**Fish lip gripper with a built-in digital scale**

**Who needs it and why**
- Anglers who land fish by the lower lip, weigh them on the spot and put them back.
- Separate grippers and hook scales mean more handling and more harm to the fish.

**Volume and price**
- 30,000 a year.
- A middle-priced product.

**Holding the fish**
- Rated for fish up to 25 kg. Nothing may be damaged at half as much again.
- Survives a sideways pull of 100 N at the jaws.
- Opens at least 20 mm, with no more than 30 N from two fingers. Shuts by itself.
- Tips shut to within 0.2 mm, so that thin lips can't slip out.
- Keeps hold of a wet lip 3 mm thick while the fish prises each tip outward with 40 N.

**Weighing**
- Shows the weight of the hanging fish, changes units and can hold a reading.
- Reads within 1% when the pull is up to 5 degrees off the tool's axis.
- Can be read at dusk.

**Size and mass**
- At most 320 mm long, 65 mm wide and 45 mm thick, without the wrist cord.
- At most 300 g with batteries.
- At least 80 mm of grip, no more than 35 mm across.

**Use and environment**
- Outdoors, with wet hands, in rain and spray: IP44.
- Stays tied to the angler's wrist.
- Runs 40 hours on batteries that any shop sells, changed without tools.

The designer's answer:

**What the brief asks of the structure**

25 kg is 245 N, and half as much again is 368 N. That load runs from the tips to the hand, and the scale must sit in its path. A sideways 100 N at the tips, about 128 mm below the tube's joint to the scale, makes 12.8 N·m there. A thrashing fish also prises the tips apart.

**Where the scale and the trigger go**

1. **Everything on one line.** From the top: handle, display box with load cell, tube, trigger, jaws. A squeeze lever on the handle would need a rod past the load cell, and the scale would read the rod's friction. A trigger on the tube keeps the spring's force below the cell. The angler lets go of it to weigh.

2. **A box between handle and tube.** The LCD glass is 33 mm wide and the handle 30 mm, so the display needs its own housing, 50 x 47.5 mm. With keys it is 39 mm thick. Cells 10.5 mm thick behind the load cell would make it about 50 mm, over the limit of 45, so they go in the handle.

3. **Two AAA cells.** Two AA cells side by side take 29 mm. With the same carrier and handle walls (1.2 and 2.2 mm a side) the grip would be 36 mm, over the limit. A coin cell of about 0.6 Wh lasts 12 hours at 0.05 W with the light on. Two AAA hold about 2.4 Wh, or 48 hours.

**Jaws that open wide and still lock**

4. **One pin works both jaws.** The jaws hang on a 4 mm pivot pin. A cam pin 22 mm below it runs in a slot in each jaw, and rises 13 mm with the trigger. The tube's slots guide it and stop it at the top; at the bottom it lands on the shut jaws.

5. **A slot with two slopes.** A straight 14 degree slot opens far enough, but a fish can drive it back. With a 3 mm lip and slimy friction of 0.05, about 12 N on each tip beats the spring. A straight 4 degree slot locks, but opens only about 7 mm after the pins' play. So the first 7 mm lie at 4 degrees and the rest at 14.
   - On a 3 mm lip, each newton at the tips pushes the pin up with 2 x 61/16.3 x (0.094 - 0.05) = 0.33 N. The spring gives 18 N there, so the jaws hold 55 N a tip.
   - At full stroke, after the pins' play, each jaw turns about 10 degrees: 2 x 61 x sin 10° = 21 mm.
   - The jaws' pivot holes have 0.1 mm of play all round. If they were centred, a prising fish would open the tips by 2 x 0.1 x 39/22 = 0.35 mm. So each hole lies 0.09 mm off centre, with its wall almost on the side of the pin that a prised jaw leans on. That leaves 2 x 0.01 x 39/22 = 0.04 mm.
   - Each 0.01 mm between the cam pin and a slot's closing flank would add 2 x 0.01 x 61/22 = 0.06 mm. So this flank may err only toward the pin, by up to 0.05 mm, and the lower ends of the tube's guide slots only downward. The spring then presses the pin onto the shut jaws, not onto the tube. At the slot's bend, 15 mm below the pivot, an error of 0.05 mm takes 2 x 0.05 x 61/15 = 0.4 mm off the 4 mm lip that the jaws can lock on.

6. **Spring above the pivot.** It is 1.2 mm wire, 15 mm across, with 12 working coils, and gives 15 N shut and 22.5 N open. A 1 mm strip between the jaws, slotted for the pivot pin, carries its force down to the cam pin.

7. **Hardened 420 stainless for jaws and pivot pin.** At 368 N each jaw takes 184 N. The hook is weakest at its lower bend, 4.6 mm wide in 2.5 mm plate: 184 x 9.5 / 8.9 is about 200 MPa. The pivot pin sees 184 x 7.15 / 6.28 = 210 MPa. The bend's curve adds about a quarter at its inner edge, which makes 250 MPa. Both are far below yield, about 1300 MPa.

**A load cell that ignores slant and survives a jerk**

8. **An S-shaped beam in 7075-T6.** A straight 30 mm beam held at its ends would set tube and handle about 23 mm out of line, and 245 N would twist the wrist with 5.6 N·m. The S brings both onto one axis. Its flexure has 2 mm webs, 16 mm wide: 122.5 N x 4 mm / 10.7 mm³ = 46 MPa at 25 kg. That is 640 microstrain, or about 1.1 mV/V averaged over the gauges.

9. **Half a bridge on each face.** I estimate that gauges on one face alone would misread by about 2% for each degree of slant. The two faces err in opposite senses, so the pair cancels this.

10. **Two stop screws.** Set to 0.1 mm, they take over at about 60 kg.

11. **A plug in a reamed socket.** The plug, welded into the tube, has a 12 mm shank that takes side pulls into solid metal. One M4 cross screw holds it.

12. **Steel clamps steel.** The two handle screws pull a clamp plate onto sleeves that stand on the beam, so no plastic creeps under them.

**Sealing round a tube that must hang free**

13. The tube clears the case by 0.8 mm all round and touches only a 0.5 mm rubber diaphragm.

14. The box needs a vent. Sealed air warmed by 10 °C gains 3.4 kPa. On the tube's 283 mm² that is 1 N, read as 0.1 kg.

15. A foam gasket, O-rings, the bonded lens, the cemented battery carrier and the key mat's squeezed rim close the rest.

**Making it at 30,000 a year**

- Jaws: progressive die, hardened, tumbled. Pivot hole and cam slot are pierced and shaved together, to hold the distance between them. One shape serves both sides. Tumbling rounds the edges to 0.4 mm, which also spares the lip.
- Follower, clamp plate, battery bridge: blanked, each in one thickness.
- Tube: sawn, with holes and slots cut through both walls at once so that they line up.
- Plug: turned, drilled and tapped.
- Pins and terminals: cold headed.
- Load beam: sawn bar, milled, drilled, reamed, anodised.
- Case, cover, handle, trigger, battery carrier and cap: moulded ASA, which stands sunlight, with draft and cored sections.
- Lens: moulded polycarbonate. Key mat: compression-moulded silicone. Cord fittings: moulded acetal.
- Gasket and diaphragm: die cut.
- Springs: coiled from stainless wire. Board: FR4, reflow soldered and varnished.
- Bought: LCD, its rubber connector, backlight, gauges, vent, cells, cord, screws, washers, sleeves, O-rings.

**Order of assembly**

1. Weld plug to tube. Load spring, washer, and jaws with the follower between them; fit the pivot pin.
2. Slide on the trigger, which keeps the pivot pin in. Fit and set the cam pin, then slide on the diaphragm.
3. Bond, wire and coat the gauges; set the stop screws.
4. Press the wired terminals into the battery carrier and draw the wires through the foot of the loose handle. Lay the load cell in the case and screw the handle on through the sleeves.
5. Push the plug into its socket, tighten the cross screw and stick the diaphragm down.
6. Cement the carrier into the handle.
7. Build up the cover, solder the wires and close the box.
8. Fit cells and cap, calibrate with a weight, and thread the wrist cord.

**Check against the brief**

- 25 kg, and 368 N without damage: met by calculation for a pull along the axis. At 368 N the jaws see about 250 MPa against a yield of 1300, and the beam's webs 1.5 x 46 = 69 MPa against 500.
- 100 N sideways: to be tested. I estimate up to 280 MPa in the beam, against a yield of about 500.
- Opening of 20 mm: met, 21 mm.
- Finger force of 30 N: met, 22.5 N at full stroke plus a little friction.
- Shuts by itself: met, as the spring still gives 15 N with the tips shut.
- Tips within 0.2 mm: met by calculation. They touch at rest, and the pivot's play opens them by 0.04 mm when prised.
- 40 N prising on a wet 3 mm lip: 55 N by calculation; to be tested, as it hangs on friction.
- 1% at 5 degrees: to be tested. The slant itself costs 0.4%.
- Units, hold and dusk: three keys and a backlight are fitted; the circuit and its software are not designed here. The LCD needs them to show any weight, so they must be designed before release.
- Size: met, 280 x 57 x 39 mm against 320 x 65 x 45. Grip: met, 88 mm long (at least 80) and 31.5 mm at its collar (at most 35).
- Mass: about 250 g estimated; to be weighed.
- 40 hours: 48 by calculation; to be tested.
- Common batteries, no tools: met, with AAA cells and a push-and-turn cap.
- IP44: to be tested.
- Wrist cord: fitted. Its hold with a heavy fish on the tool is to be tested.
- Middle price: not costed. Parts, tooling and assembly have to be priced at 30,000 a year.

Weak spots I accept:
- The wings sit about 90 mm below the handle, so opening takes a second hand or a grip round the box.
- Beyond about 160 N sideways the tube leans on the case.
- 420 steel can spot in salt water if it isn't rinsed.

One I don't accept: a lip over about 3.5 mm thick can stand on the 14 degree slope, which does not lock, so a heavy fish can fall on the angler's feet. Before release the jaws must be made to lock on the thickest lip of a 25 kg fish, which has to be measured, and still open 20 mm with no more than 30 N. This change is not in the model yet, which still has the 14 degree slope.

Nor do I accept that nothing stops the load cell against an upward push, as when the tool falls on its jaws. The beam needs a stop in that direction too, which is still to be drawn.

design.py (build123d, millimetres) builds the pieces and their assembly, and ends with product, the parts list, where each made piece names the folder of its shop programs. Its other words: bodies: what moves as one, the first standing still; joins: how the copies of a body hold; joints: a tree, each at 0 in the pose drawn; after: joints that move first; holds_by: the pair that keeps a setting, or hand, or load; stops: copies that meet at the end of a range; followers: pushed along until they touch; springs: their two ends; cables: drawn only; order: each copy with the way it comes from, and how far; show: about six seconds of the product at work; stands: false if it is held, hung or bolted down; set: formed after fitting; slack: loose by nature, but captive; pushed: stays until it is moved on; in_place: wound, tied or threaded where it sits; limbs: a latch, tab or flap that bends as part of its piece; carries: the load of its use; yearly: how many are made in a year; spec: the ratings, loads, sizes and flows of such a product; turn: leaves its place by turning. Part 1 of 2:

FILE: design.py
"""Fish lip gripper with a digital scale, 25 kg."""
from math import asin, atan, degrees, radians, tan

from build123d import *


DRAFT, CORE_DRAFT = 1, 0.5
SLOPE, CORE_SLOPE = tan(radians(DRAFT)), tan(radians(CORE_DRAFT))

# Tube and pins. Names in _Z are heights above the jaw tips.
TUBE_D, TUBE_Z = 19, 32
TUBE_WALL, TUBE_L = 1, 97
SLIT_W, SLIT_Z = 6.4, 57  # the jaws swing through two slits
CAM_Z, RIVET_HEAD_D, RIVET_HEAD_H = 43, 7, 1.8
RIVET_GRIP, RIVET_PLAY, TAIL_D, TAIL_BORE, CLINCH_D, CLINCH_H = 22.8, 0.1, 3, 2, 4.6, 0.5
RIVET_WASHER = (7, 3.2, 0.5)  # ISO 7089 M3
PIN_D, PIN_HOLE, PIN_SLOT = 4, 4.1, 4.2
PIVOT_Z, STROKE, SLOT_SPARE = 65, 13, 0.8  # after the pins' play, the stroke opens the tips 21 mm
DWELL_ANGLE, DWELL_L = 4, 7  # this stretch of the cam slots locks the jaws on a lip up to 4 mm thick, or about 3.5 at the worst tolerance
CAM_ANGLE, CAM_L = 14, 6.4  # this one opens them
CAM_DROP, PIN_PLAY = PIVOT_Z - CAM_Z, (PIN_SLOT - PIN_D) / 2
PIVOT_SHIFT = PIN_PLAY - 0.01  # the jaws' pivot holes lie off centre, so that their play doesn't open prised tips
DWELL_WAY, CAM_WAY = (Vector(0, 1).rotate(Axis.Z, angle) for angle in (DWELL_ANGLE, CAM_ANGLE))
CAM_KNEE = Vector(PIN_PLAY, -CAM_DROP) + DWELL_WAY * DWELL_L  # with the tips shut, the pin touches the slot's closing flank
CAM_SLOT = [CAM_KNEE - DWELL_WAY * (DWELL_L + SLOT_SPARE), CAM_KNEE, CAM_KNEE + CAM_WAY * (CAM_L + SLOT_SPARE)]
JAW_SWING = degrees(asin((CAM_WAY.cross(CAM_KNEE).Z + PIN_PLAY) / (CAM_DROP - STROKE))) - CAM_ANGLE

# Jaws and follower. Outlines are corners (x, y, radius).
JAW_T, JOGGLE_DROP, JOGGLE_ANGLE, JOGGLE_R = 2.5, 43, 18, 4
JAW_EDGE = 0.4  # as round as tumbling makes the sheared edges
JAW_HOOK = [(7.8, -35.5, 10), (10.8, -43.5, 10), (8.7, -60.7, 5.5), (0, -59.7, 1.3), (0, -62.5, 2), (1.2, -65.15, 1.5),
            (9.2, -64, 15), (17.2, -55.5, 16), (17.2, -40.5, 30), (15.4, -31.5, 8), (12.5, -28, 3)]
JAW_LEG = [(5.6, -28, 4), (5.6, -9, 10), (8.7, 5.4, 5), (-4.2, 5.4, 5), (-8.2, -10.8, 8), (-3.4, -30, 6)]  # the tube's bore guides it
FOLLOWER_T, FOLLOWER_L, JAW_PLAY = 1, 31, 0.1
FOLLOWER_SIDE = [(4.5, -4.5, 4), (4.5, 27, 1), (7.8, 27, 1), (7.8, FOLLOWER_L, 0.5), (3.6, FOLLOWER_L, 0.5), (3.6, 38, 2)]
FOLLOWER_SLOT = [(0, CAM_DROP - STROKE - SLOT_SPARE), (0, CAM_DROP + SLOT_SPARE)]
JOGGLE = (JAW_T + FOLLOWER_T) / 2 + JAW_PLAY

# Trigger
TRIGGER_Z, TRIGGER_D, TRIGGER_L = 38, 25, 48.5
RINGS, RING_W, RING_H = (14, 28), 1.7, 0.25
MARK_UP, MARK_D = 20, 7.5
WING = [(19.5, TRIGGER_L, 6), (28.5, 44.7, 2.4), (28, 37.7, 2.4), (12, 43.5, 5.2), (12, 29.5, 3)]
WING_DEPTH, WING_R = 10, 2.2
WING_POCKET, WING_POCKET_W, WING_POCKET_L = [(14.3, 44.7), (19.5, 44.4), (24.7, 42.4)], 2.8, 7.5
TRIGGER_BORE = 19.4

# Display box. Names in _UP are heights above its lowest point.
BOX_Z, BOX_W, BOX_H, BOX_ARC, BOX_CORNER = 122, 50, 47.5, 60, 1.5
FRONT_Y, RIM_Y, BACK_Y, LENS_SUNK, KEY_PROUD = -21, -17.5, 17, 0.3, 1  # depths
WINDOW_W, WINDOW_H, WINDOW_UP = 30, 18, 27.5
KEY_ARC_UP, KEY_R, KEY_H, KEY_GAP = 53.8, 46, 3.8, 0.3
KEY_SPAN, KEY_PITCH = 10.8, 13  # degrees
BUMP_R, BUMP_H = 2.6, 1.2  # on the middle key
KEYS = [Vector(0, KEY_ARC_UP) + Vector(0, -KEY_R).rotate(Axis.Z, k * KEY_PITCH) for k in (-1, 0, 1)]
WALL, LIP_T, LIP_PLAY, LIP_Y = 2, 1, 0.15, -15
GASKET_T, GASKET_GAP = 1.5, 1
INNER_Y, MOUTH_Y = FRONT_Y + WALL, RIM_Y + GASKET_GAP
LENS_LAP, LENS_FLANGE, LENS_PLAY = 1.2, 1, 0.2
MAT_R, MAT_H, MAT_SPAN = 45.3, 9.2, 41.6
MAT_RIM, MAT_BASE, MAT_SQUEEZE = 1.1, 1, 0.4
SKIRT_H, SKIRT_FLARE, SKIRT_T, SKIRT_ROOM = 1.8, 0.7, 0.55, 1.5  # in silicone of 40 Shore A a key snaps through at 3 to 4 N
PILL_D, PILL_T, KEY_TRAVEL = 2.5, 0.5, 0.9
LCD_W, LCD_H, LCD_T, LCD_UP, LCD_LEDGE, LIGHT_T = 33, 24, 2.2, 29, 2.5, 2
STRIP_W, STRIP_H, STRIP_UP = 2.3, 4, 39.8  # the rubber connector is squeezed by 15%
BOARD_Y, BOARD_T, BOARD_W, BOARD_LOW_UP, BOARD_TOP_UP = -14.5, 1.6, 45.2, 3.9, 43.5
SCREW_X, SCREW_HOLE, BOSS_D, PILOT_D, PILOT_L = 20, 2.5, 5.4, 1.8, 5.5  # for 2.2 mm thread-forming screws
COLUMN_R, WELL_D, WELL_Y = 3.5, 4.7, BOARD_Y + 3.1
RECESS_D, RECESS_H = 4.4, 0.8  # for an O-ring 2 x 1 between each column and its boss
CASE_SCREWS = [(side * SCREW_X, up) for side in (-1, 1) for up in (16.5, 42.5)]
BOARD_SCREWS = [(side * SCREW_X, up) for side in (-1, 1) for up in (9, 34)]  # the lower two stand at the key mat's ends
LEAD_HOLE, LEAD_PITCH, LEAD_UP, LIGHT_X = 0.8, 2.2, 26, -15.5
POWER_PADS = [(-SCREW_X, LEAD_UP + k * LEAD_PITCH) for k in (0.5, -0.5)]
BRIDGE_PADS = [(SCREW_X, LEAD_UP + k * LEAD_PITCH) for k in (1.5, 0.5, -0.5, -1.5)]
LIGHT_PADS = [(LIGHT_X, up) for _, up in POWER_PADS]
FLOOR_UP, TUBE_HOLE = 3.5, 20.6  # the tube hangs free, and leans on this hole beyond about 160 N sideways
SEAL_D, SEAL_BORE, SEAL_T, SEAL_UP, SEAL_FREE = 26, 18.4, 0.5, 2, 22
SEAT_Z, SEAT_Y, PAD_D = 166.5, -11, 30
RIB_X, RIB_Y, RIB_T, COMB_UP, COMB_W, COMB_L = 17.2, -10.8, 1.5, 37.2, 2.2, 3
VENT_UP, VENT_HOLE, VENT_D, VENT_T = 22, 3, 8, 0.3

# Load cell: an S of one piece, about 2 mV/V at 50 kg
M3, M3_CORE, M3_DEPTH, M4, M4_HOLE, M4_CORE = 3, 2.5, 7, 4, 4.3, 3.3
BEAM_L, BEAM_W, BEAM_H, BEAM_SLIT, TOP_ARM, FOOT_ARM = 30, 16, 10, 3, 7, 12
FLEX_D, FLEX_PITCH, FLEX_SLOT, ROOT_X = 6, 8, 4.4, 6.5
GAUGE, GAUGE_COAT, GAUGE_TABS = (11, 8, 0.2), (13, 12, 1.2), (4, 2.8, 1.6)  # tabs: plus, minus, signal
STOP_X, STOP_HOLE, STOP_WELL, STOP_LEDGE = 11.2, 3.3, 6, 3
STOP_GAP = 0.1  # the two stop screws are set to touch at a load of 60 kg
SOCKET_D, SOCKET_CHAMFER, WIRE_WELL, WIRE_WELL_H = 12, 0.5, 6, 3
SHANK_D, SHANK_L, SHANK_CHAMFER, PLUG_COLLAR, PLUG_D, PLUG_L = SOCKET_D - 0.04, 11.5, 0.8, 2.5, 16.8, 4
HANDLE_BOLTS = [(side * 4.5, 0) for side in (-1, 1)]
ARM_UP = BEAM_H / 2 + BEAM_SLIT
BEAM_Z = SEAT_Z - TOP_ARM - ARM_UP
GAUGES = [Pos(Z=BEAM_Z) * Rot(Y=turn) * Pos(Z=BEAM_H / 2) for turn in (0, 180)]  # half a bridge on each face cancels a slanted pull
CROSS_Z = BEAM_Z - ARM_UP - FOOT_ARM / 2
PLUG_Z = TUBE_Z + TUBE_L - PLUG_L

# Handle
HANDLE_Z, HANDLE_L, HANDLE_D, ROOT_D = 170, 88, 30, 28.6
COLLAR_D, COLLAR_H, TOP_BAND = 31.5, 3.5, 10
BAND_STARTS, BANDS, BAND_W, BAND_PITCH = (9.7, 46.9), 3, 7, 8.8
HANDLE_BORE, HANDLE_FLOOR, CLAMP_D, CLAMP_T = 25.6, 3.5, 22, 2.5
SLEEVE, SLEEVE_HOLE = (7, 4.2, HANDLE_Z + HANDLE_FLOOR - SEAT_Z), 7.1  # the screws clamp steel sleeves, not the plastic
WIRE_Y, WIRE_HOLE, BUSH_HOLE = -6.8, 3.2, 5.6
ORING_BORE, ORING_CORD, ORING_ROOM, ORING_GROOVE, ORING_LEAD = 20, 1.5, 1.2, 2, 0.4

# Battery carrier and cap. Heights are above the handle's mouth.
NECK_TURN, NECK_D, FLANGE_D, FLANGE_H = 24, 25, 29, 1.2
TUNNEL_X, TUNNEL_UP, TUNNEL_H = 8.4, 4.2, 4
TUNNEL_W, POST_W = 3, 10
CAP_UP, CAP_H, DOME_D, DOME_H = 7, 10.5, 20, 3.8
NOTCH_UP, NOTCH_W, NOTCH_H = 10, 8, 5
NECK_H, NECK_BORE, SPIGOT_L, SHELF_UP = 14.2, 22.5, 6, 8
CARRIER_WALL, CARRIER_FLOOR, KEYWAY_X, KEYWAY_D = 1.2, 2, 2.8, 3.8
SIGN_X, SIGN_Y, SIGN_L, SIGN_W, SIGN_H = 8, 4, 3, 0.7, 0.3
CAP_BORE, LEDGE_D, LUG_D, LUG_H, LUG_RAMP = 27.4, 25.4, 26.9, 2.5, 1.5  # bayonet
CAP_TURN, CATCH_W, CATCH_H = 45, 1.5, 0.6  # the cap is pushed in past its catches, and then turned
LUG_BACK, CAP_PUSH = NOTCH_W / 2 - CATCH_W - 0.1, NOTCH_UP + NOTCH_H - NECK_H
STOPPER_D, STOPPER_BORE, STOPPER_UP = 22.1, 17, 11.7  # the cap's stopper carries its O-ring into the neck
BRIDGE_D, BRIDGE_T, TONGUE_L, TONGUE_W = 21.8, 0.5, 6, 1.2
DIMPLE_D, DIMPLE_TIP, DIMPLE_H = 4.8, 2, 0.7  # they reach a negative end that is recessed by the 0.5 of IEC 60086
CELL_D, CELL_L, CELL_PITCH, CELL_BAY = 10.3, 44.3, 10.6, 10.7  # two cells IEC R03 (AAA)
TERMINAL_D, TERMINAL_HOLE, TERMINAL_L, TERMINAL_HEAD_D, TERMINAL_HEAD_H = 2.5, 2.42, 4.5, 5.5, 0.8
CELLS = [(0, side * CELL_PITCH / 2) for side in (-1, 1)]

# Lanyard
CORD_D, CORD_Y = 2.8, 7
STRANDS = ([(27.5, 257), (26, 249), (25.5, 237), (30.5, 221), (38, 213), (49, 206.5), (65.5, 202), (88, 199), (110, 201.5), (132, 207.5), (154, 216.5)],
           [(28.5, 256), (31.5, 243), (36, 232), (43, 221), (54.5, 207.5), (65.5, 200.5), (88, 195.5), (110, 198), (132, 204.5), (154, 213.5)])
LOCK_D, LOCK_DOME, LOCK_MOUTH, PLUNGER_D, PLUNGER_TOP = 12, -3.5, 5.5, 8.5, 8.3
LOCK_SEAT, PLUNGER_FOOT, PLUNGER_PUSH = -7.7, -2.5, 1.5
EYE_W, EYE_R, PINCH, BARB, BARB_W = 6, 1.2, 2, 0.6, 2.5  # the cords are squeezed to the pinch
TAB_L, TAB_NARROW, TAB_WIDE = 21, 9.6, 15
TAB_NOTCHES, TAB_PITCH, TAB_NOTCH, TAB_BITE = 4, 4, 2.2, 2.4
TAB_T, TAB_WALL, TAB_GRIP = 5.5, 1.1, 17
CLIP_T, CLIP_PLAY, CLIP_BARB, CLIP_TEETH = 3, 0.1, 0.6, (8.5, 11, 13.5)
TAB_FLARE = degrees(atan((TAB_WIDE - TAB_NARROW) / 2 / TAB_L))

# Springs: wire, outside diameter, fitted length
WASHER = (16, 8.4, 1.6)  # ISO 7089 M8
SPRING_Z = CAM_Z + FOLLOWER_L + WASHER[2]
RETURN_SPRING = (1.2, 15, PLUG_Z - SPRING_Z)
CONTACT_SPRING = (0.5, 4, 7)
LOCK_SPRING = (0.5, 5, PLUNGER_FOOT - LOCK_SEAT)
BRIDGE_UP = STOPPER_UP - BRIDGE_T
CELL_UP = BRIDGE_UP - DIMPLE_H - CELL_L
BAY_UP = CELL_UP - CONTACT_SPRING[2] - 2 * TERMINAL_HEAD_H
TERMINALS = [(*CELLS[0], BAY_UP + TERMINAL_HEAD_H), (*CELLS[1], BAY_UP)]  # minus on a boss; plus lower, as its spring carries a plate

# Places
NECK = Pos(Z=HANDLE_Z + HANDLE_L) * Rot(Z=NECK_TURN)
LOCK = Pos(20.5, CORD_Y, 261) * Rot(Z=12) * Rot(X=141)
TAB = Pos(169, CORD_Y, 222.5) * Rot(Y=-13) * Rot(X=90)
ON_PLANE = (Align.CENTER, Align.CENTER, Align.MIN)
UNDER_PLANE = (Align.CENTER, Align.CENTER, Align.MAX)


def upright(y):
    """The plane at y that looks to the front."""
    return Plane.XZ.offset(-y)


def rounded(corners):
    """A face through corners (x, y, radius)."""
    with BuildSketch() as outline:
        with BuildLine():
            FilletPolyline([c[:2] for c in corners], radius=[c[2] for c in corners], close=True)
        make_face()
    return outline.sketch


def both_sides(corners):
    return corners + [(-x, y, r) for x, y, r in reversed(corners)]


def tapered(outline, start, end, angle=DRAFT):
    """An upright outline, as seen from its narrow end, drawn with draft from y = start to y = end."""
    with BuildPart() as prism:
        extrude(outline, abs(end - start), taper=angle)
    return Pos(Y=start) * Rot(Z=180 if end > start else 0) * Rot(X=90) * prism.part


# Gripper
def make_jaw():
    """Origin on the pivot. The joggle brings the tip into the middle plane."""
    half, run = JAW_T / 2, JOGGLE / tan(radians(JOGGLE_ANGLE))
    skew = half * tan(radians(JOGGLE_ANGLE / 2))
    with BuildPart() as jaw:
        with BuildSketch(Plane.XZ):
            add(rounded(JAW_HOOK + JAW_LEG))
        extrude(amount=2 * JAW_T, both=True)
        with BuildSketch(Plane.YZ):
            add(rounded([(JOGGLE - half, 10, 0), (JOGGLE - half, skew - JOGGLE_DROP, JOGGLE_R),
                         (-half, skew - JOGGLE_DROP - run, JOGGLE_R + JAW_T), (-half, -70, 0),
                         (half, -70, 0), (half, -skew - JOGGLE_DROP - run, JOGGLE_R),
                         (JOGGLE + half, -skew - JOGGLE_DROP, JOGGLE_R + JAW_T), (JOGGLE + half, 10, 0)]))
        rim = jaw.faces().filter_by(Plane.XZ, reverse=True)
        extrude(amount=TUBE_D, both=True, mode=Mode.INTERSECT)
        fillet([edge for edge in jaw.edges() if abs((edge % 0.5).Y) < 0.5 and any(face.is_inside(edge @ 0.5, 1e-4) for face in rim)], JAW_EDGE)
        with BuildSketch(Plane.XZ):
            with Locations((-PIVOT_SHIFT, 0)):
                Circle(PIN_SLOT / 2)
            for start, end in zip(CAM_SLOT, CAM_SLOT[1:]):
                SlotCenterPoint((start + end) / 2, end, PIN_SLOT)
        extrude(amount=2 * JAW_T, both=True, mode=Mode.SUBTRACT)
    return jaw.part


def make_follower():
    """Origin on the cam pin. It leads the spring's force round the pivot."""
    with BuildPart() as follower:
        with BuildSketch():
            add(rounded(both_sides(FOLLOWER_SIDE)))
            Circle(PIN_HOLE / 2, mode=Mode.SUBTRACT)
            SlotCenterPoint((0, CAM_DROP - STROKE / 2), FOLLOWER_SLOT[1], PIN_SLOT, mode=Mode.SUBTRACT)
        extrude(amount=FOLLOWER_T)
    return follower.part


def make_tube():
    with BuildPart() as tube:
        Cylinder(TUBE_D / 2, TUBE_L, align=ON_PLANE)
        Hole(TUBE_D / 2 - TUBE_WALL)
        with BuildSketch(Plane.XZ):
            with Locations((0, PIVOT_Z - TUBE_Z)):
                Circle(PIN_HOLE / 2)
            with Locations((0, CAM_Z - TUBE_Z + STROKE / 2)):  # guide slots that stop the trigger at full stroke; on its way back the shut jaws stop it first
                SlotOverall(STROKE + PIN_D, PIN_SLOT, rotation=90)
        extrude(amount=TUBE_D, both=True, mode=Mode.SUBTRACT)
        with BuildSketch(Plane.YZ):
            SlotCenterToCenter(2 * (SLIT_Z - TUBE_Z), SLIT_W, rotation=90)
        extrude(amount=TUBE_D, both=True, mode=Mode.SUBTRACT)
    return tube.part


def make_pivot_pin():
    """Its domed ends lie flush with the tube, and the trigger keeps it in."""
    with BuildPart() as pin:
        Cylinder(PIN_D / 2, 2 * TUBE_D)
        Sphere(TUBE_D / 2, mode=Mode.INTERSECT)
    return pin.part


def make_cam_pin(tail_d=CLINCH_D, tail_l=CLINCH_H):
    """A shoulder rivet, as set. Its tail clamps a washer on the shoulder, so that the trigger is not squeezed."""
    rim, shank, washer = (RIVET_HEAD_D / 2, RIVET_HEAD_H / 2), RIVET_GRIP + RIVET_PLAY, RIVET_WASHER[2]
    with BuildPart() as pin:
        with BuildSketch(Plane.XZ):
            with BuildLine():
                Polyline((0, RIVET_HEAD_H), (0, 0), (RIVET_HEAD_D / 2, 0), rim)
                TangentArc((0, RIVET_HEAD_H), rim, tangent=(1, 0))
            make_face()
        revolve()
        Cylinder(PIN_D / 2, shank, align=UNDER_PLANE)
        Cylinder(TAIL_D / 2, shank + washer, align=UNDER_PLANE)
        with Locations((0, 0, -shank - washer - tail_l)):
            Cylinder(tail_d / 2, tail_l, align=ON_PLANE)
            Cylinder(TAIL_BORE / 2, tail_l + washer, align=ON_PLANE, mode=Mode.SUBTRACT)
    return pin.part


def trigger_bore():
    """It opens from the middle toward both ends."""
    with BuildPart() as bore, Locations(Pos(Z=TRIGGER_L / 2), Pos(Z=TRIGGER_L / 2) * Rot(X=180)):
        Cone(TRIGGER_BORE / 2, (TRIGGER_BORE + TRIGGER_L * CORE_SLOPE) / 2, TRIGGER_L / 2, align=ON_PLANE)
    return bore.part


def wing_pockets():
    with BuildSketch() as pockets:  # the wings are cored from behind
        SlotArc(Edge.make_three_point_arc(*WING_POCKET), WING_POCKET_W)
        mirror(about=Plane.YZ)
    return tapered(pockets.sketch, WING_DEPTH / 2, WING_DEPTH / 2 - WING_POCKET_L)


def make_trigger():
    with BuildPart() as mark:
        with BuildSketch(Plane.XZ), Locations((0, MARK_UP)):
            Circle(MARK_D / 2)
        extrude(amount=TRIGGER_D)
        Cylinder(TRIGGER_D / 2 - RING_H, TRIGGER_L, align=ON_PLANE, mode=Mode.SUBTRACT)
    with BuildPart() as trigger:
        with BuildSketch(Plane.XZ):
            add(rounded(both_sides(WING)))
        extrude(amount=WING_DEPTH / 2, both=True)
        fillet(trigger.edges().filter_by(Plane.XZ), WING_R)
        with BuildSketch(Plane.XZ):  # the sleeve and its two rings
            add(rounded([(0, 0, 0), (TRIGGER_D / 2, 0, 0.8), (TRIGGER_D / 2, TRIGGER_L, 0.8), (0, TRIGGER_L, 0)]))
            with Locations([(TRIGGER_D / 2, up) for up in RINGS]):
                Rectangle(2 * RING_H, RING_W)
        revolve()
        add([mark.part, trigger_bore(), wing_pockets()], mode=Mode.SUBTRACT)
        with Locations([Pos(0, -side * RIVET_GRIP / 2, CAM_Z - TRIGGER_Z) * Rot(X=side * 90) for side in (-1, 1)]):
            Cylinder(MARK_D / 2, WALL, align=ON_PLANE, mode=Mode.SUBTRACT)
            Hole(PIN_HOLE / 2, PIN_D)
    return trigger.part


def make_ring(outer, bore, height):
    with BuildPart() as ring:
        Cylinder(outer / 2, height, align=ON_PLANE)
        Hole(bore / 2)
    return ring.part


def make_spring(wire, outer, length):
    return make_ring(outer, outer - 2 * wire, length)


# Load cell
def make_plug():
    """It is welded into the tube, which it seals. Its shank fits the load beam's socket."""
    with BuildPart() as plug:
        Cylinder(SHANK_D / 2, PLUG_L + PLUG_COLLAR + SHANK_L, align=ON_PLANE)
        chamfer(plug.edges().sort_by(Axis.Z)[-1], SHANK_CHAMFER)
        Cylinder(PLUG_D / 2, PLUG_L, align=ON_PLANE)
        with Locations((0, 0, PLUG_L)):
            Cylinder(TUBE_D / 2, PLUG_COLLAR, align=ON_PLANE)
        with Locations(Pos(Z=CROSS_Z - PLUG_Z) * Rot(X=90)):
            Hole(M4 / 2)
    return plug.part

def make_load_beam():
    """A twin-hole bending beam between two arms. Each arm hangs free over one stop screw, and lands on its head in an overload."""
    top, foot = ARM_UP + TOP_ARM, ARM_UP + FOOT_ARM
    with BuildPart() as beam:
        with BuildSketch(Plane.XZ):
            with Locations((0, top)):
                Rectangle(BEAM_L, top + foot, align=(Align.CENTER, Align.MAX))
            with Locations([(side * (ROOT_X - BEAM_L / 2), side * (BEAM_H + BEAM_SLIT) / 2) for side in (-1, 1)]):
                SlotCenterToCenter(BEAM_L, BEAM_SLIT, mode=Mode.SUBTRACT)
            with GridLocations(FLEX_PITCH, 0, 2, 1):
                Circle(FLEX_D / 2, mode=Mode.SUBTRACT)
            Rectangle(FLEX_PITCH, FLEX_SLOT, mode=Mode.SUBTRACT)
            with Locations((0, CROSS_Z - BEAM_Z)):
                Circle(M4_HOLE / 2, mode=Mode.SUBTRACT)
        extrude(amount=BEAM_W / 2, both=True)
        for turn, arm in ((0, TOP_ARM), (180, FOOT_ARM)):
            with Locations(Rot(Y=turn) * Pos(-STOP_X, 0, ARM_UP + arm)):
                CounterBoreHole(STOP_HOLE / 2, STOP_WELL / 2, arm - STOP_LEDGE, arm)
            with Locations(Rot(Y=turn) * Pos(-STOP_X, 0, BEAM_H / 2)):
                CounterBoreHole(M3_CORE / 2, M3 / 2, M3_DEPTH, M3_DEPTH + 1)
        with Locations([(x, y, top) for x, y in HANDLE_BOLTS]):
            Hole(M4 / 2, TOP_ARM)
        with Locations((0, WIRE_Y, top)):  # the battery wires leave here, on the side that doesn't move
            Hole(WIRE_WELL / 2, WIRE_WELL_H)
        with Locations(Rot(Y=180) * Pos(Z=foot)):
            CounterSinkHole(SOCKET_D / 2, SOCKET_D / 2 + SOCKET_CHAMFER, FOOT_ARM, counter_sink_angle=90)
    return beam.part


def make_clamp_plate():
    """It spreads the fish's weight to the rim of the handle's floor."""
    with BuildPart() as plate:
        with BuildSketch():
            Circle(CLAMP_D / 2)
            with Locations(HANDLE_BOLTS):
                Circle(M4_HOLE / 2, mode=Mode.SUBTRACT)
            SlotCenterPoint((0, -CLAMP_D / 2), (0, WIRE_Y), BUSH_HOLE, mode=Mode.SUBTRACT)
        extrude(amount=CLAMP_T)
    return plate.part


# Display box
def box_outline(inset, corner=1):
    with BuildSketch() as outline:
        with Locations((0, BOX_ARC)):
            Circle(BOX_ARC - inset)
        Rectangle(BOX_W - 2 * inset, 2 * (BOX_H - inset), mode=Mode.INTERSECT)
        fillet(outline.vertices(), corner)
    return outline.sketch


def columns(radius):
    """The case's screws stand against its sides and in its upper corners."""
    with BuildSketch() as posts:
        for x, up in CASE_SCREWS:
            with Locations((x + (radius if x > 0 else -radius), up)):
                SlotOverall(4 * radius, 2 * radius)
                if up > WINDOW_UP:
                    Rectangle(4 * radius, 2 * radius, align=(Align.CENTER, Align.MIN))
    return posts.sketch


def roof_holes():
    """For the two sleeves and the battery wires."""
    with BuildSketch(Plane.XY.offset(SEAT_Z - BOX_Z)) as holes:
        with Locations(HANDLE_BOLTS):
            Circle(SLEEVE_HOLE / 2)
        with Locations((0, WIRE_Y)):
            Circle(WIRE_HOLE / 2 + 0.2)
    return holes.sketch


def case_room():
    with BuildSketch() as deep:
        add(box_outline(WALL))
        add(columns(COLUMN_R), mode=Mode.SUBTRACT)
        Rectangle(BOX_W, 2 * FLOOR_UP, mode=Mode.SUBTRACT)
        offset(amount=-BOX_CORNER)  # in and out again rounds the inside corners
        offset(amount=BOX_CORNER)
    with BuildPart() as room:
        add(tapered(deep.sketch, BOARD_Y, BACK_Y - WALL))
        fillet(room.edges().group_by(Axis.Y)[-1], 0.5)
        with BuildSketch(upright(BOARD_Y)):
            add(box_outline(WALL))
        extrude(amount=BOARD_Y - MOUTH_Y)
        with BuildSketch(upright(BOARD_Y)), Locations(CASE_SCREWS):
            Circle(RECESS_D / 2)
        extrude(amount=-RECESS_H)
    return room.part


def make_case():
    seat, pad, back, well = SEAT_Z - BOX_Z, HANDLE_Z - BOX_Z, BACK_Y - WALL / 2, BACK_Y - WELL_Y
    low, high = (up for _, up in CASE_SCREWS[:2])
    with BuildSketch() as ribs, Locations([(side * RIB_X, (low + high) / 2) for side in (-1, 1)]):
        Rectangle(RIB_T, high - low)
    with BuildPart() as case:
        add(tapered(box_outline(0, BOX_CORNER), MOUTH_Y, BACK_Y))
        fillet(case.edges().group_by(Axis.Y)[-1], 0.8)
        with Locations((0, 0, pad)):  # the handle stands on this pad
            Cylinder(PAD_D / 2, WALL, align=UNDER_PLANE)
        add(case_room(), mode=Mode.SUBTRACT)
        add(tapered(ribs.sketch, back, RIB_Y, CORE_DRAFT))  # two bays keep the wires' slack off the load beam
        with Locations([(side * RIB_X, RIB_Y, COMB_UP) for side in (-1, 1)]):  # the wires are pushed into these notches
            Box(RIB_T, 2 * COMB_L, COMB_W, mode=Mode.SUBTRACT)
        with BuildSketch(Plane.XY.offset(seat)), Locations((0, back)):  # a level seat for the load beam
            Trapezoid(BEAM_L, back - SEAT_Y, 90 - DRAFT, rotation=180, align=(Align.CENTER, Align.MIN))
        extrude(amount=WALL)
        extrude(roof_holes(), pad - seat, mode=Mode.SUBTRACT)
        for diameter, height in ((SEAL_D + 1, SEAL_UP), (SEAL_FREE, SEAL_UP + 0.3), (TUBE_HOLE, 2 * FLOOR_UP)):
            Cylinder(diameter / 2, height, align=ON_PLANE, mode=Mode.SUBTRACT)  # the diaphragm's seat and the tube's hole
        with Locations(Pos(0, BACK_Y, VENT_UP) * Rot(X=-90)):  # a vent keeps warm air from pushing on the tube
            Hole(VENT_HOLE / 2, WALL)
        with Locations([Pos(x, WELL_Y, up) * Rot(X=-90) for x, up in CASE_SCREWS]):  # screw wells
            Cone(WELL_D / 2, WELL_D / 2 + well * SLOPE, well, align=ON_PLANE, mode=Mode.SUBTRACT)
            Hole(SCREW_HOLE / 2, WELL_Y - BOARD_Y)
    return case.part


def key_band(radius, height, span, turns=(0,)):
    """Pieces of the ring that the keys lie on."""
    with BuildSketch() as band, Locations((0, KEY_ARC_UP)):
        Circle(radius + height / 2)
        Circle(radius - height / 2, mode=Mode.SUBTRACT)
        with Locations([Rot(Z=turn) for turn in turns]):
            Polygon((0, 0), *[Vector(0, -2 * radius).rotate(Axis.Z, side * span / 2) for side in (-1, 1)], align=None, mode=Mode.INTERSECT)
    return band.sketch


def key_faces(gap=0):
    with BuildSketch() as keys:
        add(key_band(KEY_R, KEY_H + 2 * gap, KEY_SPAN + degrees(2 * gap / KEY_R), (-KEY_PITCH, 0, KEY_PITCH)))
        with Locations(KEYS[1] + (0, KEY_H / 2 + BUMP_H - BUMP_R)):
            Circle(BUMP_R + gap, arc_size=180, align=(Align.CENTER, Align.MIN))
        fillet(keys.vertices(), 0.5 + gap)
    return keys.sketch


def make_front_cover():
    with BuildSketch() as frame, Locations((0, LCD_UP)):  # it locates LCD, strip and backlight
        RectangleRounded(LCD_W + 3, LCD_H + 2.8, 1)
    with BuildPart() as cover:
        add(tapered(box_outline(0, BOX_CORNER), RIM_Y, FRONT_Y))
        fillet(cover.edges().group_by(Axis.Y)[0], 1)
        with BuildSketch(upright(LIP_Y)):  # the lip locates gasket and case
            add(box_outline(WALL + LIP_PLAY))
        extrude(amount=LIP_Y - RIM_Y)
        add(tapered(box_outline(WALL + LIP_PLAY + LIP_T), LIP_Y, INNER_Y), mode=Mode.SUBTRACT)
        fillet(cover.edges(Select.LAST).group_by(Axis.Y)[0], 0.5)
        add(tapered(frame.sketch, INNER_Y, LIP_Y, CORE_DRAFT))
        with BuildSketch(upright(LIP_Y)), Locations((0, LCD_UP)):
            Rectangle(LCD_W + 0.4, LCD_H + 0.4)
        extrude(amount=LIP_Y - INNER_Y, taper=CORE_DRAFT, mode=Mode.SUBTRACT)
        with Locations([Pos(x, BOARD_Y, up) * Rot(X=90) for x, up in CASE_SCREWS + BOARD_SCREWS]):  # bosses
            Cone(BOSS_D / 2, BOSS_D / 2 + PILOT_L * SLOPE, PILOT_L, align=ON_PLANE)
            Cone(PILOT_D / 2, PILOT_D / 2 - PILOT_L * CORE_SLOPE, PILOT_L, align=ON_PLANE, mode=Mode.SUBTRACT)
        with BuildSketch(upright(INNER_Y - LENS_FLANGE)), Locations((0, WINDOW_UP)):  # rebate for the lens
            RectangleRounded(WINDOW_W + 2 * LENS_LAP + LENS_PLAY, WINDOW_H + 2 * LENS_LAP + LENS_PLAY, 1)
        extrude(amount=-LENS_FLANGE, mode=Mode.SUBTRACT)
        with BuildSketch(upright(LIP_Y)), Locations((0, WINDOW_UP)):  # room for its gate, either way round
            Rectangle(LCD_W + 4, 4)
        extrude(amount=LIP_Y - INNER_Y + LENS_FLANGE, taper=DRAFT, mode=Mode.SUBTRACT)
        with BuildSketch(upright(RIM_Y)):
            add(key_faces(KEY_GAP))
            with Locations((0, WINDOW_UP)):
                RectangleRounded(WINDOW_W, WINDOW_H, 0.8)
        extrude(amount=RIM_Y - FRONT_Y, mode=Mode.SUBTRACT)
    return cover.part


def make_lens():
    with BuildPart() as lens:
        with BuildSketch():
            RectangleRounded(WINDOW_W + 2 * LENS_LAP, WINDOW_H + 2 * LENS_LAP, 1)
        extrude(amount=LENS_FLANGE)
        with BuildSketch():
            RectangleRounded(WINDOW_W - LENS_PLAY, WINDOW_H - LENS_PLAY, 0.7)
        extrude(amount=WALL - LENS_SUNK)
    return lens.part


def skirts(gap, height):
    """A cone round each key, rising from the mat's base."""
    foot = Pos(Z=INNER_Y - BOARD_Y + MAT_BASE)
    ends = [key_faces(gap - SKIRT_FLARE * up / SKIRT_H).faces().sort_by(Axis.X) for up in (0, height)]
    with BuildPart() as cones:
        for low, high in zip(*ends):
            loft([foot * low, foot * Pos(Z=height) * high])
    return cones.part


def key_hollows():
    with BuildPart() as hollows:
        with BuildSketch(Plane.XY.offset(INNER_Y - BOARD_Y)):
            add(key_faces(SKIRT_FLARE - SKIRT_T))
        extrude(amount=MAT_BASE)
        add(skirts(SKIRT_FLARE - SKIRT_T, SKIRT_ROOM))
        with BuildSketch(Plane.XY.offset(INNER_Y - BOARD_Y)):  # air passes from key to key
            add(key_band(KEY_R, 1, 2 * KEY_PITCH))
        extrude(amount=0.3)
    return hollows.part


def make_key_mat():
    """Its base lies on the board, and a conical skirt springs each key. Cover and board squeeze its rim by 15%, which seals the keys."""
    room = BOARD_Y - INNER_Y
    with BuildPart() as mat:
        with BuildSketch(Plane.XY.offset(MAT_BASE + SKIRT_H - room)):
            add(key_faces())
        extrude(amount=room - MAT_BASE - SKIRT_H + WALL + KEY_PROUD)
        fillet(mat.edges().group_by(Axis.Z)[-1], 0.3)
        add(skirts(SKIRT_FLARE, SKIRT_H))
        with BuildSketch(Plane.XY.offset(-room)) as base:
            add(key_band(MAT_R, MAT_H, MAT_SPAN))
            fillet(base.vertices(), 2)
        extrude(amount=MAT_BASE)
        with BuildSketch(Plane.XY.offset(-room / 2)):
            add(base.sketch_local)
            offset(amount=-MAT_RIM, mode=Mode.SUBTRACT)
        extrude(amount=room / 2 + MAT_SQUEEZE, both=True)
        add(key_hollows(), mode=Mode.SUBTRACT)
        with Locations([(key.X, key.Y, KEY_TRAVEL + PILL_T - room) for key in KEYS]):
            Cylinder(PILL_D / 2, SKIRT_H, align=ON_PLANE)
    return mat.part


def make_gasket():
    with BuildPart() as gasket:
        with BuildSketch():
            add(box_outline(0.2, BOX_CORNER))
            add(box_outline(WALL + LIP_PLAY), mode=Mode.SUBTRACT)
        extrude(amount=GASKET_T)
    return gasket.part


def make_diaphragm():
    return make_ring(SEAL_D, SEAL_BORE, SEAL_T)


def make_board():
    """Its parts face the back of the product, so its x runs the other way."""
    with BuildPart() as board:
        with BuildSketch():
            with Locations((0, BOX_ARC)):
                Circle(BOX_ARC - (BOX_W - BOARD_W) / 2)
            with Locations((0, (BOARD_LOW_UP + BOARD_TOP_UP) / 2)):
                Rectangle(BOARD_W, BOARD_TOP_UP - BOARD_LOW_UP, mode=Mode.INTERSECT)
            add(columns(COLUMN_R + 0.5), mode=Mode.SUBTRACT)
        extrude(amount=BOARD_T)
        with Locations(BOARD_SCREWS):
            Hole(SCREW_HOLE / 2)
        with Locations([(-x, up) for x, up in POWER_PADS + BRIDGE_PADS + LIGHT_PADS]):
            Hole(LEAD_HOLE / 2)
    return board.part


# Handle and battery
def make_handle():
    bands = [(start + k * BAND_PITCH, BAND_W, HANDLE_D) for start in BAND_STARTS for k in range(BANDS)]
    bore, bush = HANDLE_BORE / 2, HANDLE_FLOOR + CLAMP_T + 1
    with BuildPart() as handle:
        with BuildSketch(Plane.XZ):
            add(rounded([(0, 0, 0), (ROOT_D / 2, 0, 0), (ROOT_D / 2, HANDLE_L, 0), (bore, HANDLE_L, 0.3),
                         (bore - (HANDLE_L - HANDLE_FLOOR) * CORE_SLOPE, HANDLE_FLOOR, 0.8), (0, HANDLE_FLOOR, 0)]))
            for up, width, diameter in [(0, COLLAR_H, COLLAR_D), *bands, (HANDLE_L - TOP_BAND, TOP_BAND, HANDLE_D)]:
                add(rounded([(ROOT_D / 2, max(up - 0.15, 0), 0), (diameter / 2, up, 0.4),
                             (diameter / 2, up + width, 0.4), (ROOT_D / 2, min(up + width + 0.15, HANDLE_L), 0)]))
            with Locations(((ORING_BORE + ORING_CORD) / 2, 0)):  # groove for an O-ring 20 x 1.5
                Rectangle(ORING_GROOVE, 2 * ORING_ROOM, mode=Mode.SUBTRACT)
        revolve()
        with Locations((0, WIRE_Y)):  # a bush leads the wires past the clamp plate
            Cone(BUSH_HOLE / 2 - 0.1, BUSH_HOLE / 2 - 0.1 - bush * SLOPE, bush, align=ON_PLANE)
            Cone(WIRE_HOLE / 2, WIRE_HOLE / 2 + bush * SLOPE, bush, align=ON_PLANE, mode=Mode.SUBTRACT)
        with Locations(HANDLE_BOLTS):
            Cone(SLEEVE_HOLE / 2, SLEEVE_HOLE / 2 + HANDLE_FLOOR * CORE_SLOPE, HANDLE_FLOOR, align=ON_PLANE, mode=Mode.SUBTRACT)
    return handle.part


def carrier_room():
    depth = NECK_H + SPIGOT_L - CARRIER_WALL
    with BuildPart() as room:
        with Locations((0, 0, NECK_H)):
            Cone(NECK_BORE / 2 - depth * CORE_SLOPE, NECK_BORE / 2, depth, align=UNDER_PLANE)
            Cone(NECK_BORE / 2 - ORING_LEAD, NECK_BORE / 2 + ORING_LEAD, 4 * ORING_LEAD, align=UNDER_PLANE)
        with Locations((NECK_D / 2, 0, SHELF_UP)):  # the cord's tunnel runs under this shelf
            Box(NECK_D, NECK_D, depth, align=UNDER_PLANE, mode=Mode.SUBTRACT)
        with BuildSketch(-Plane.XY.offset(SHELF_UP)):
            SlotCenterToCenter(CELL_PITCH, CELL_BAY + 2 * (SHELF_UP - BAY_UP) * CORE_SLOPE, rotation=90)
        extrude(amount=SHELF_UP - BAY_UP, taper=CORE_DRAFT)
        fillet(room.edges().group_by(Axis.Z)[0], 0.6)
        with Locations(TERMINALS[0]):
            Cylinder(TERMINAL_HEAD_D / 2, TERMINAL_HEAD_H, align=UNDER_PLANE, mode=Mode.SUBTRACT)
        for x, y, up in TERMINALS:  # the knurled terminals are pressed in here, with their wires already soldered on
            with Locations((x, y, up)):
                Cylinder(TERMINAL_HOLE / 2, up - BAY_UP + CARRIER_FLOOR, align=UNDER_PLANE)
                Cone(TERMINAL_HOLE / 2, TERMINAL_HOLE / 2 + 0.3, 0.4, align=UNDER_PLANE)
        with Locations([(side * KEYWAY_X, 0, BAY_UP) for side in (-1, 1)]):  # a ball-end key reaches the handle's screws here
            Cylinder(KEYWAY_D / 2, CARRIER_FLOOR, align=UNDER_PLANE)
        with Locations([Pos(SIGN_X, side * SIGN_Y, SHELF_UP) * Rot(Z=turn) for side, turn in ((-1, 0), (-1, 90), (1, 90))]):
            Box(SIGN_L, SIGN_W, SIGN_H, align=ON_PLANE, mode=Mode.SUBTRACT)  # plus and minus show which end of each cell is up
    return room.part


def make_battery_carrier():
    """Its head is the neck that the lanyard hangs on; its spigot is cemented in the handle."""
    lug, spigot, length = NOTCH_W / 2, HANDLE_BORE / 2 - 0.04, CARRIER_FLOOR - BAY_UP
    with BuildPart() as tunnel:
        with BuildSketch(Plane.XZ), Locations((TUNNEL_X - TUNNEL_W / 2, TUNNEL_UP)):
            RectangleRounded(NECK_D / 2, TUNNEL_H, TUNNEL_W / 2, align=(Align.MIN, Align.CENTER))
        extrude(amount=NECK_D / 2, both=True, taper=-DRAFT)
        with BuildSketch(), Locations((TUNNEL_X + TUNNEL_W / 2, 0)):  # the post that the cord runs round
            RectangleRounded(NECK_D / 2, POST_W, 2.5, align=(Align.MIN, Align.CENTER))
        extrude(amount=SHELF_UP, mode=Mode.SUBTRACT)
    with BuildPart() as carrier:
        with BuildSketch(Plane.YZ, Plane.YZ.rotated((0, 0, 180))):  # two bayonet lugs, ramped in front and square behind
            with Locations((0, NOTCH_UP)):
                Polygon((-LUG_BACK, 0), (lug - LUG_RAMP, 0), (lug, CAP_PUSH), (lug, LUG_H - 0.2), (lug - LUG_RAMP, LUG_H), (-LUG_BACK, LUG_H), align=None)
        extrude(amount=LUG_D)
        Cylinder(LUG_D / 2, NECK_H, align=ON_PLANE, mode=Mode.INTERSECT)
        with BuildSketch(Plane.XZ):  # spigot, flange and neck
            add(rounded([(0, -SPIGOT_L, 0), (spigot - SPIGOT_L * SLOPE, -SPIGOT_L, 0), (spigot, 0, 0), (FLANGE_D / 2, 0, 0.3),
                         (FLANGE_D / 2, FLANGE_H, 0.5), (NECK_D / 2, FLANGE_H + 0.1, 0.3), (NECK_D / 2, NECK_H, 0), (0, NECK_H, 0)]))
        revolve()
        with BuildSketch(Plane.XZ):  # the spigot is cut back under the tunnel
            Polygon((CELL_BAY / 2, -SPIGOT_L), (NECK_D, -SPIGOT_L), (NECK_D, 0), (CELL_BAY / 2 + 1, 0), align=None)
        extrude(amount=NECK_D, both=True, mode=Mode.SUBTRACT)
        with BuildSketch(-Plane.XY):  # sleeve round the cells
            SlotCenterToCenter(CELL_PITCH, CELL_BAY + 2 * (CARRIER_WALL + length * SLOPE), rotation=90)
        extrude(amount=length, taper=DRAFT)
        add([carrier_room(), tunnel.part], mode=Mode.SUBTRACT)
    return carrier.part


def cap_notch():
    """Its sill hooks under a lug, and keeps a catch that stands behind it."""
    with BuildPart() as notch, Locations((NECK_D / 2 - 0.5, -NOTCH_W / 2, NOTCH_UP)):
        Box(HANDLE_D, NOTCH_W, NOTCH_H, align=Align.MIN)
        Box((CAP_BORE - NECK_D) / 2 + 0.5, CATCH_W, CATCH_H, align=Align.MIN, mode=Mode.SUBTRACT)
    return notch.part


def make_end_cap():
    """Origin as the carrier's. The lugs enter by the only two gaps in its bore."""
    outer, top, ceiling, shoulder = HANDLE_D / 2, CAP_UP + CAP_H, NOTCH_UP + NOTCH_H, STOPPER_UP + ORING_GROOVE
    ledge, lug, lean = degrees(asin(NOTCH_W / CAP_BORE)), degrees(asin(2 * LUG_BACK / LEDGE_D)), CAP_H * CORE_SLOPE
    with BuildPart() as cap:
        with BuildSketch(Plane.XZ) as section:
            with BuildLine():
                rim = Polyline((DOME_D / 2, top), (outer - CAP_H * SLOPE, top), (outer, CAP_UP), (CAP_BORE / 2, CAP_UP),
                               (CAP_BORE / 2 - lean, ceiling), (STOPPER_D / 2, ceiling), (STOPPER_D / 2, shoulder), (ORING_BORE / 2, shoulder),
                               (ORING_BORE / 2, STOPPER_UP), (STOPPER_BORE / 2, STOPPER_UP), (STOPPER_BORE / 2 - lean, ceiling))
                TangentArc((0, top + DOME_H), rim @ 0, tangent=(1, 0))
                TangentArc((0, top + DOME_H - WALL), rim @ 1, tangent=(1, 0))
                Line((0, top + DOME_H), (0, top + DOME_H - WALL))
            make_face()
            fillet(section.vertices().sort_by_distance((outer, top))[0], 1.2)
            with Locations((CELL_PITCH / 2, STOPPER_UP)):  # a ring backs the bridge contact where the cells press
                Trapezoid(1.3, top + DOME_H - WALL - STOPPER_UP, 90 - DRAFT, rotation=180, align=(Align.CENTER, Align.MAX))
        revolve()
        with BuildSketch(*[Plane.XZ.rotated((0, 0, turn - ledge)) for turn in (0, 180)]):  # the ledges
            Polygon((LEDGE_D / 2, CAP_UP), (outer - 1, CAP_UP), (outer - 1, ceiling), (LEDGE_D / 2 - lean, ceiling), align=None)
        revolve(revolution_arc=180 + ledge - CAP_TURN - lug)
        with PolarLocations(0, 2):
            add(cap_notch(), mode=Mode.SUBTRACT)
        with BuildSketch(Plane.XY.offset(BRIDGE_UP)):  # a tongue centres the bridge contact and turns it
            SlotOverall(TONGUE_L, TONGUE_W)
        extrude(amount=top + DOME_H - WALL - BRIDGE_UP + 0.5, taper=-CORE_DRAFT)
    return cap.part

def dimples():
    with BuildPart() as cones, Locations(CELLS):
        Cone(DIMPLE_TIP / 2, DIMPLE_D / 2, DIMPLE_H, align=UNDER_PLANE)
    return cones.part


def make_bridge_contact():
    """It puts the two cells in series, and keeps the O-ring on the stopper."""
    with BuildPart() as bridge:
        with BuildSketch():
            Circle(BRIDGE_D / 2)
            SlotOverall(TONGUE_L + 0.2, TONGUE_W + 0.2, mode=Mode.SUBTRACT)
        extrude(amount=BRIDGE_T)
        add(dimples())
        add(Pos(Z=BRIDGE_T) * dimples(), mode=Mode.SUBTRACT)
    return bridge.part


def make_terminal():
    with BuildPart() as terminal:
        Cylinder(TERMINAL_D / 2, TERMINAL_L, align=UNDER_PLANE)
        chamfer(terminal.edges().sort_by(Axis.Z)[0], 0.3)
        Cylinder(TERMINAL_HEAD_D / 2, TERMINAL_HEAD_H, align=ON_PLANE)
    return terminal.part


# Lanyard
def lock_room():
    stop = PLUNGER_FOOT - PLUNGER_PUSH
    with BuildPart() as room, Locations((0, 0, stop)):
        Cone(PLUNGER_D / 2 + 0.15, PLUNGER_D / 2 + 0.25, LOCK_MOUTH - stop, align=ON_PLANE)
        Cone(LOCK_SPRING[1] / 2 + 0.2, LOCK_SPRING[1] / 2 + 0.4, stop - LOCK_SEAT, align=UNDER_PLANE)
    return room.part


def make_lock_barrel():
    """Origin where the cords pass."""
    with BuildPart() as barrel:
        with BuildSketch(Plane.XZ):
            with BuildLine():
                dome = CenterArc((0, LOCK_DOME), LOCK_D / 2, -90, 90)
                side = TangentArc(dome @ 1, (LOCK_D / 2 - 0.5, LOCK_MOUTH), tangent=(0, 1))
                Polyline(side @ 1, (0, LOCK_MOUTH), dome @ 0)
            make_face()
        revolve()
        fillet(barrel.edges().sort_by(Axis.Z)[-1], 0.6)
        add(lock_room(), mode=Mode.SUBTRACT)
        with BuildSketch(Plane.YZ), Locations((0, PINCH / 2)):
            RectangleRounded(EYE_W, PINCH / 2 - PLUNGER_FOOT + PLUNGER_PUSH - 0.2, EYE_R, align=(Align.CENTER, Align.MAX))
        extrude(amount=LOCK_D, both=True, mode=Mode.SUBTRACT)
    return barrel.part


def make_lock_plunger():
    radius, sill = PLUNGER_D / 2, -PINCH / 2
    with BuildPart() as plunger:
        with BuildSketch(Plane.XZ):
            add(rounded([(0, PLUNGER_FOOT, 0), (radius, PLUNGER_FOOT, 0.3), (radius, PLUNGER_TOP - 0.1, 0.6), (0, PLUNGER_TOP, 0)]))
        revolve()
        with BuildSketch(Plane.YZ), Locations((0, sill)):
            RectangleRounded(EYE_W, LOCK_MOUTH - sill - 0.3, EYE_R, align=(Align.CENTER, Align.MIN))
        extrude(amount=LOCK_D, both=True, mode=Mode.SUBTRACT)
        with BuildSketch(Plane.XZ):  # two barbs ride in the barrel's eyes
            add(rounded(both_sides([(radius - 0.4, PLUNGER_FOOT + 0.1, 0), (radius + BARB, sill - 0.3, 0), (radius + BARB, sill, 0)])))
        extrude(amount=BARB_W / 2, both=True)
    return plunger.part


def tab_edge(along, inward, radius=0):
    """A corner of the cord end or its clip, measured along the flared edge and in from it."""
    corner = Vector(0, TAB_NARROW / 2) + Vector(along, -inward).rotate(Axis.Z, TAB_FLARE)
    return corner.X, corner.Y, radius


def both_edges(corners):
    return corners + [(x, -y, r) for x, y, r in reversed(corners)]


def tab_room():
    thickness = CLIP_T + CLIP_PLAY
    with BuildPart() as room:
        extrude(rounded(both_edges([tab_edge(TAB_WALL, TAB_WALL), tab_edge(TAB_GRIP, TAB_WALL), tab_edge(TAB_L + 1, TAB_WALL + 0.5)])), TAB_T, both=True)
        with BuildSketch(Plane.XZ):
            Trapezoid(thickness + 4 * TAB_L * CORE_SLOPE, 2 * TAB_L, 90 - CORE_DRAFT, rotation=90, align=(Align.CENTER, Align.MAX))
        extrude(amount=TAB_WIDE, both=True, mode=Mode.INTERSECT)
        with BuildSketch(Plane.YZ):
            SlotCenterToCenter(CORD_D, CORD_D)
        extrude(amount=2 * TAB_WALL)
    return room.part


def make_cord_end():
    """A shell that is threaded on both cords, which enter along x. The clip shows in its notches."""
    notches = [Pos(Y=side * TAB_NARROW / 2) * Rot(Z=side * TAB_FLARE) * Pos(X=(k + 1) * TAB_PITCH) for k in range(TAB_NOTCHES) for side in (-1, 1)]
    with BuildPart() as tab:
        extrude(rounded(both_edges([(0, TAB_NARROW / 2, 1.5), (TAB_L, TAB_WIDE / 2, 2.5)])), TAB_T / 2, both=True)
        fillet(tab.edges().filter_by(Plane.XY), 1)
        with Locations(notches):
            Box(TAB_NOTCH, 2 * TAB_BITE, TAB_T, mode=Mode.SUBTRACT)
        add(tab_room(), mode=Mode.SUBTRACT)
    return tab.part


def make_cord_clip():
    """A fork that bites the cords behind their melted ends. A pull draws it tighter into the shell; two barbs keep it there"""
    side, tip, catch = TAB_WALL + CLIP_PLAY, TAB_WALL + 0.4, TAB_PITCH + TAB_NOTCH / 2 - CLIP_PLAY
    outside = [tab_edge(tip, side), tab_edge(catch - 1.8, side), tab_edge(catch - 0.3, side - CLIP_BARB), tab_edge(catch, side - CLIP_BARB),
               tab_edge(catch, side), tab_edge(TAB_GRIP, side), tab_edge(TAB_L, side + 0.4, 1)]
    teeth = [corner for x in CLIP_TEETH for corner in ((x - 1.5, CORD_D, 0), (x, CORD_D / 2, 0.2), (x + 0.1, CORD_D, 0))]
    with BuildPart() as clip:
        with BuildSketch():
            add(rounded(both_edges(outside)))
            add(rounded(both_edges([(0, CORD_D, 0), *teeth, (TAB_GRIP, CORD_D + 0.6, 1)])), mode=Mode.SUBTRACT)
        extrude(amount=CLIP_T / 2, both=True)
    return clip.part


# Bought parts
def make_screw(diameter, length, head_d, head_h):
    with BuildPart() as screw:
        Cylinder(head_d / 2, head_h, align=ON_PLANE)
        fillet(screw.edges().sort_by(Axis.Z)[-1], head_h / 2)
        Cylinder(diameter / 2, length, align=UNDER_PLANE)
        with Locations(Pos(Z=head_h), Pos(Z=head_h) * Rot(Z=90)):
            Box(diameter, diameter / 5, head_h, mode=Mode.SUBTRACT)
    return screw.part


def make_socket_screw(diameter, length, head_d, head_h, key, edge=0.3):
    with BuildPart() as screw:
        Cylinder(head_d / 2, head_h, align=ON_PLANE)
        fillet(screw.edges().sort_by(Axis.Z)[-1], edge)
        Cylinder(diameter / 2, length, align=UNDER_PLANE)
        with BuildSketch(screw.faces().sort_by(Axis.Z)[-1]):
            RegularPolygon(key / 2, 6, major_radius=False)
        extrude(amount=-0.55 * head_h, mode=Mode.SUBTRACT)
    return screw.part


def make_o_ring(bore, cord=ORING_CORD):
    with BuildPart() as ring:
        Torus((bore + cord) / 2, cord / 2)
    return ring.part


def make_cell():
    with BuildPart() as cell:
        Cylinder(CELL_D / 2, CELL_L - 1.2, align=ON_PLANE)
        chamfer(cell.edges().filter_by(GeomType.CIRCLE), 0.4)
        Cylinder(3.7 / 2, CELL_L, align=ON_PLANE)
    return cell.part


def make_disc(diameter, thickness):
    with BuildPart() as disc:
        Cylinder(diameter / 2, thickness, align=ON_PLANE)
    return disc.part


def make_gauge_coat():
    with BuildPart() as coat:
        Box(*GAUGE_COAT, align=ON_PLANE)
        fillet(coat.edges().group_by(Axis.Z)[-1], 0.8)
        Box(*GAUGE, align=ON_PLANE, mode=Mode.SUBTRACT)
    return coat.part


def make_block(width, height, thickness):
    with BuildPart() as block:
        Box(width, height, thickness, align=ON_PLANE)
    return block.part


def make_lcd():
    with BuildPart() as lcd:
        Box(LCD_W, LCD_H, LCD_T, align=UNDER_PLANE)
        with Locations((0, LCD_H / 2, -LCD_T)):  # contact ledge
            Box(LCD_W, 2 * LCD_LEDGE, LCD_T, mode=Mode.SUBTRACT)
    return lcd.part


def make_backlight():
    with BuildPart() as light:
        with Locations((0, LCD_UP - LCD_LEDGE / 2)):
            Box(LCD_W, LCD_H - LCD_LEDGE, LIGHT_T, align=UNDER_PLANE)
        with Locations(LIGHT_PADS):
            Cylinder(0.25, LIGHT_T + BOARD_T + 1.2, align=UNDER_PLANE)
    return light.part


# Places, cables and steps of assembly
def facing(x, y, up):
    """A place in the box for a piece that looks to the front."""
    return Pos(x, y, BOX_Z + up) * Rot(X=90)


def at(place, x=0, y=0, z=0):
    return tuple((place * Pos(x, y, z)).position)


def on(body, *points):
    return [[body, point] for point in points]


def strand(side, bends):
    """Half of the lanyard: from the post through the lock to the cord end."""
    aside = -side * CORD_D / 2
    return (on("frame", at(NECK, TUNNEL_X + 0.6, side * POST_W / 2, TUNNEL_UP), at(NECK, NECK_D / 2, side * (POST_W + CORD_D) / 2, TUNNEL_UP))
            + on("lock", *[at(LOCK, x, aside) for x in (-LOCK_D / 2, 0, LOCK_D / 2)])
            + on("frame", *[(x, CORD_Y - aside, z) for x, z in bends], *[at(TAB, x, aside) for x in (0, TAB_GRIP / 2, TAB_GRIP)]))


def to_pad(x, up, y, lift):
    """Through a rib's notch, and in a loop through the bay behind it, which lets the cover lie open while the wires are soldered."""
    side, z = x / SCREW_X, BOX_Z + COMB_UP + lift
    return [(side * (BEAM_L / 2 + 0.5), y, z), (side * (RIB_X + 1.5), y, z), (x, 0, z - 1.5), (x, BEAM_W / 2, (z + BOX_Z + up) / 2),
            (x, 0, BOX_Z + up), (x, BOARD_Y + BOARD_T, BOX_Z + up)]


def battery_wire(side, terminal, pad):
    """From a terminal down the handle, through its bush and along the beam's fixed arm."""
    x, y, up = terminal
    aside, front, level = 0.6 * side, -BEAM_W / 2 - 1, SEAT_Z - WIRE_WELL_H / 2 - 0.6 * side
    return on("frame", at(NECK, x, y, up - TERMINAL_L), at(NECK, x, y, up - 12), (aside, WIRE_Y, HANDLE_Z + 14), (aside, WIRE_Y, HANDLE_Z + HANDLE_FLOOR),
              (aside, WIRE_Y, SEAT_Z), (aside - 1, front, level), (-FLEX_PITCH, front, level - 1), *to_pad(*pad, front, -0.55 * side))
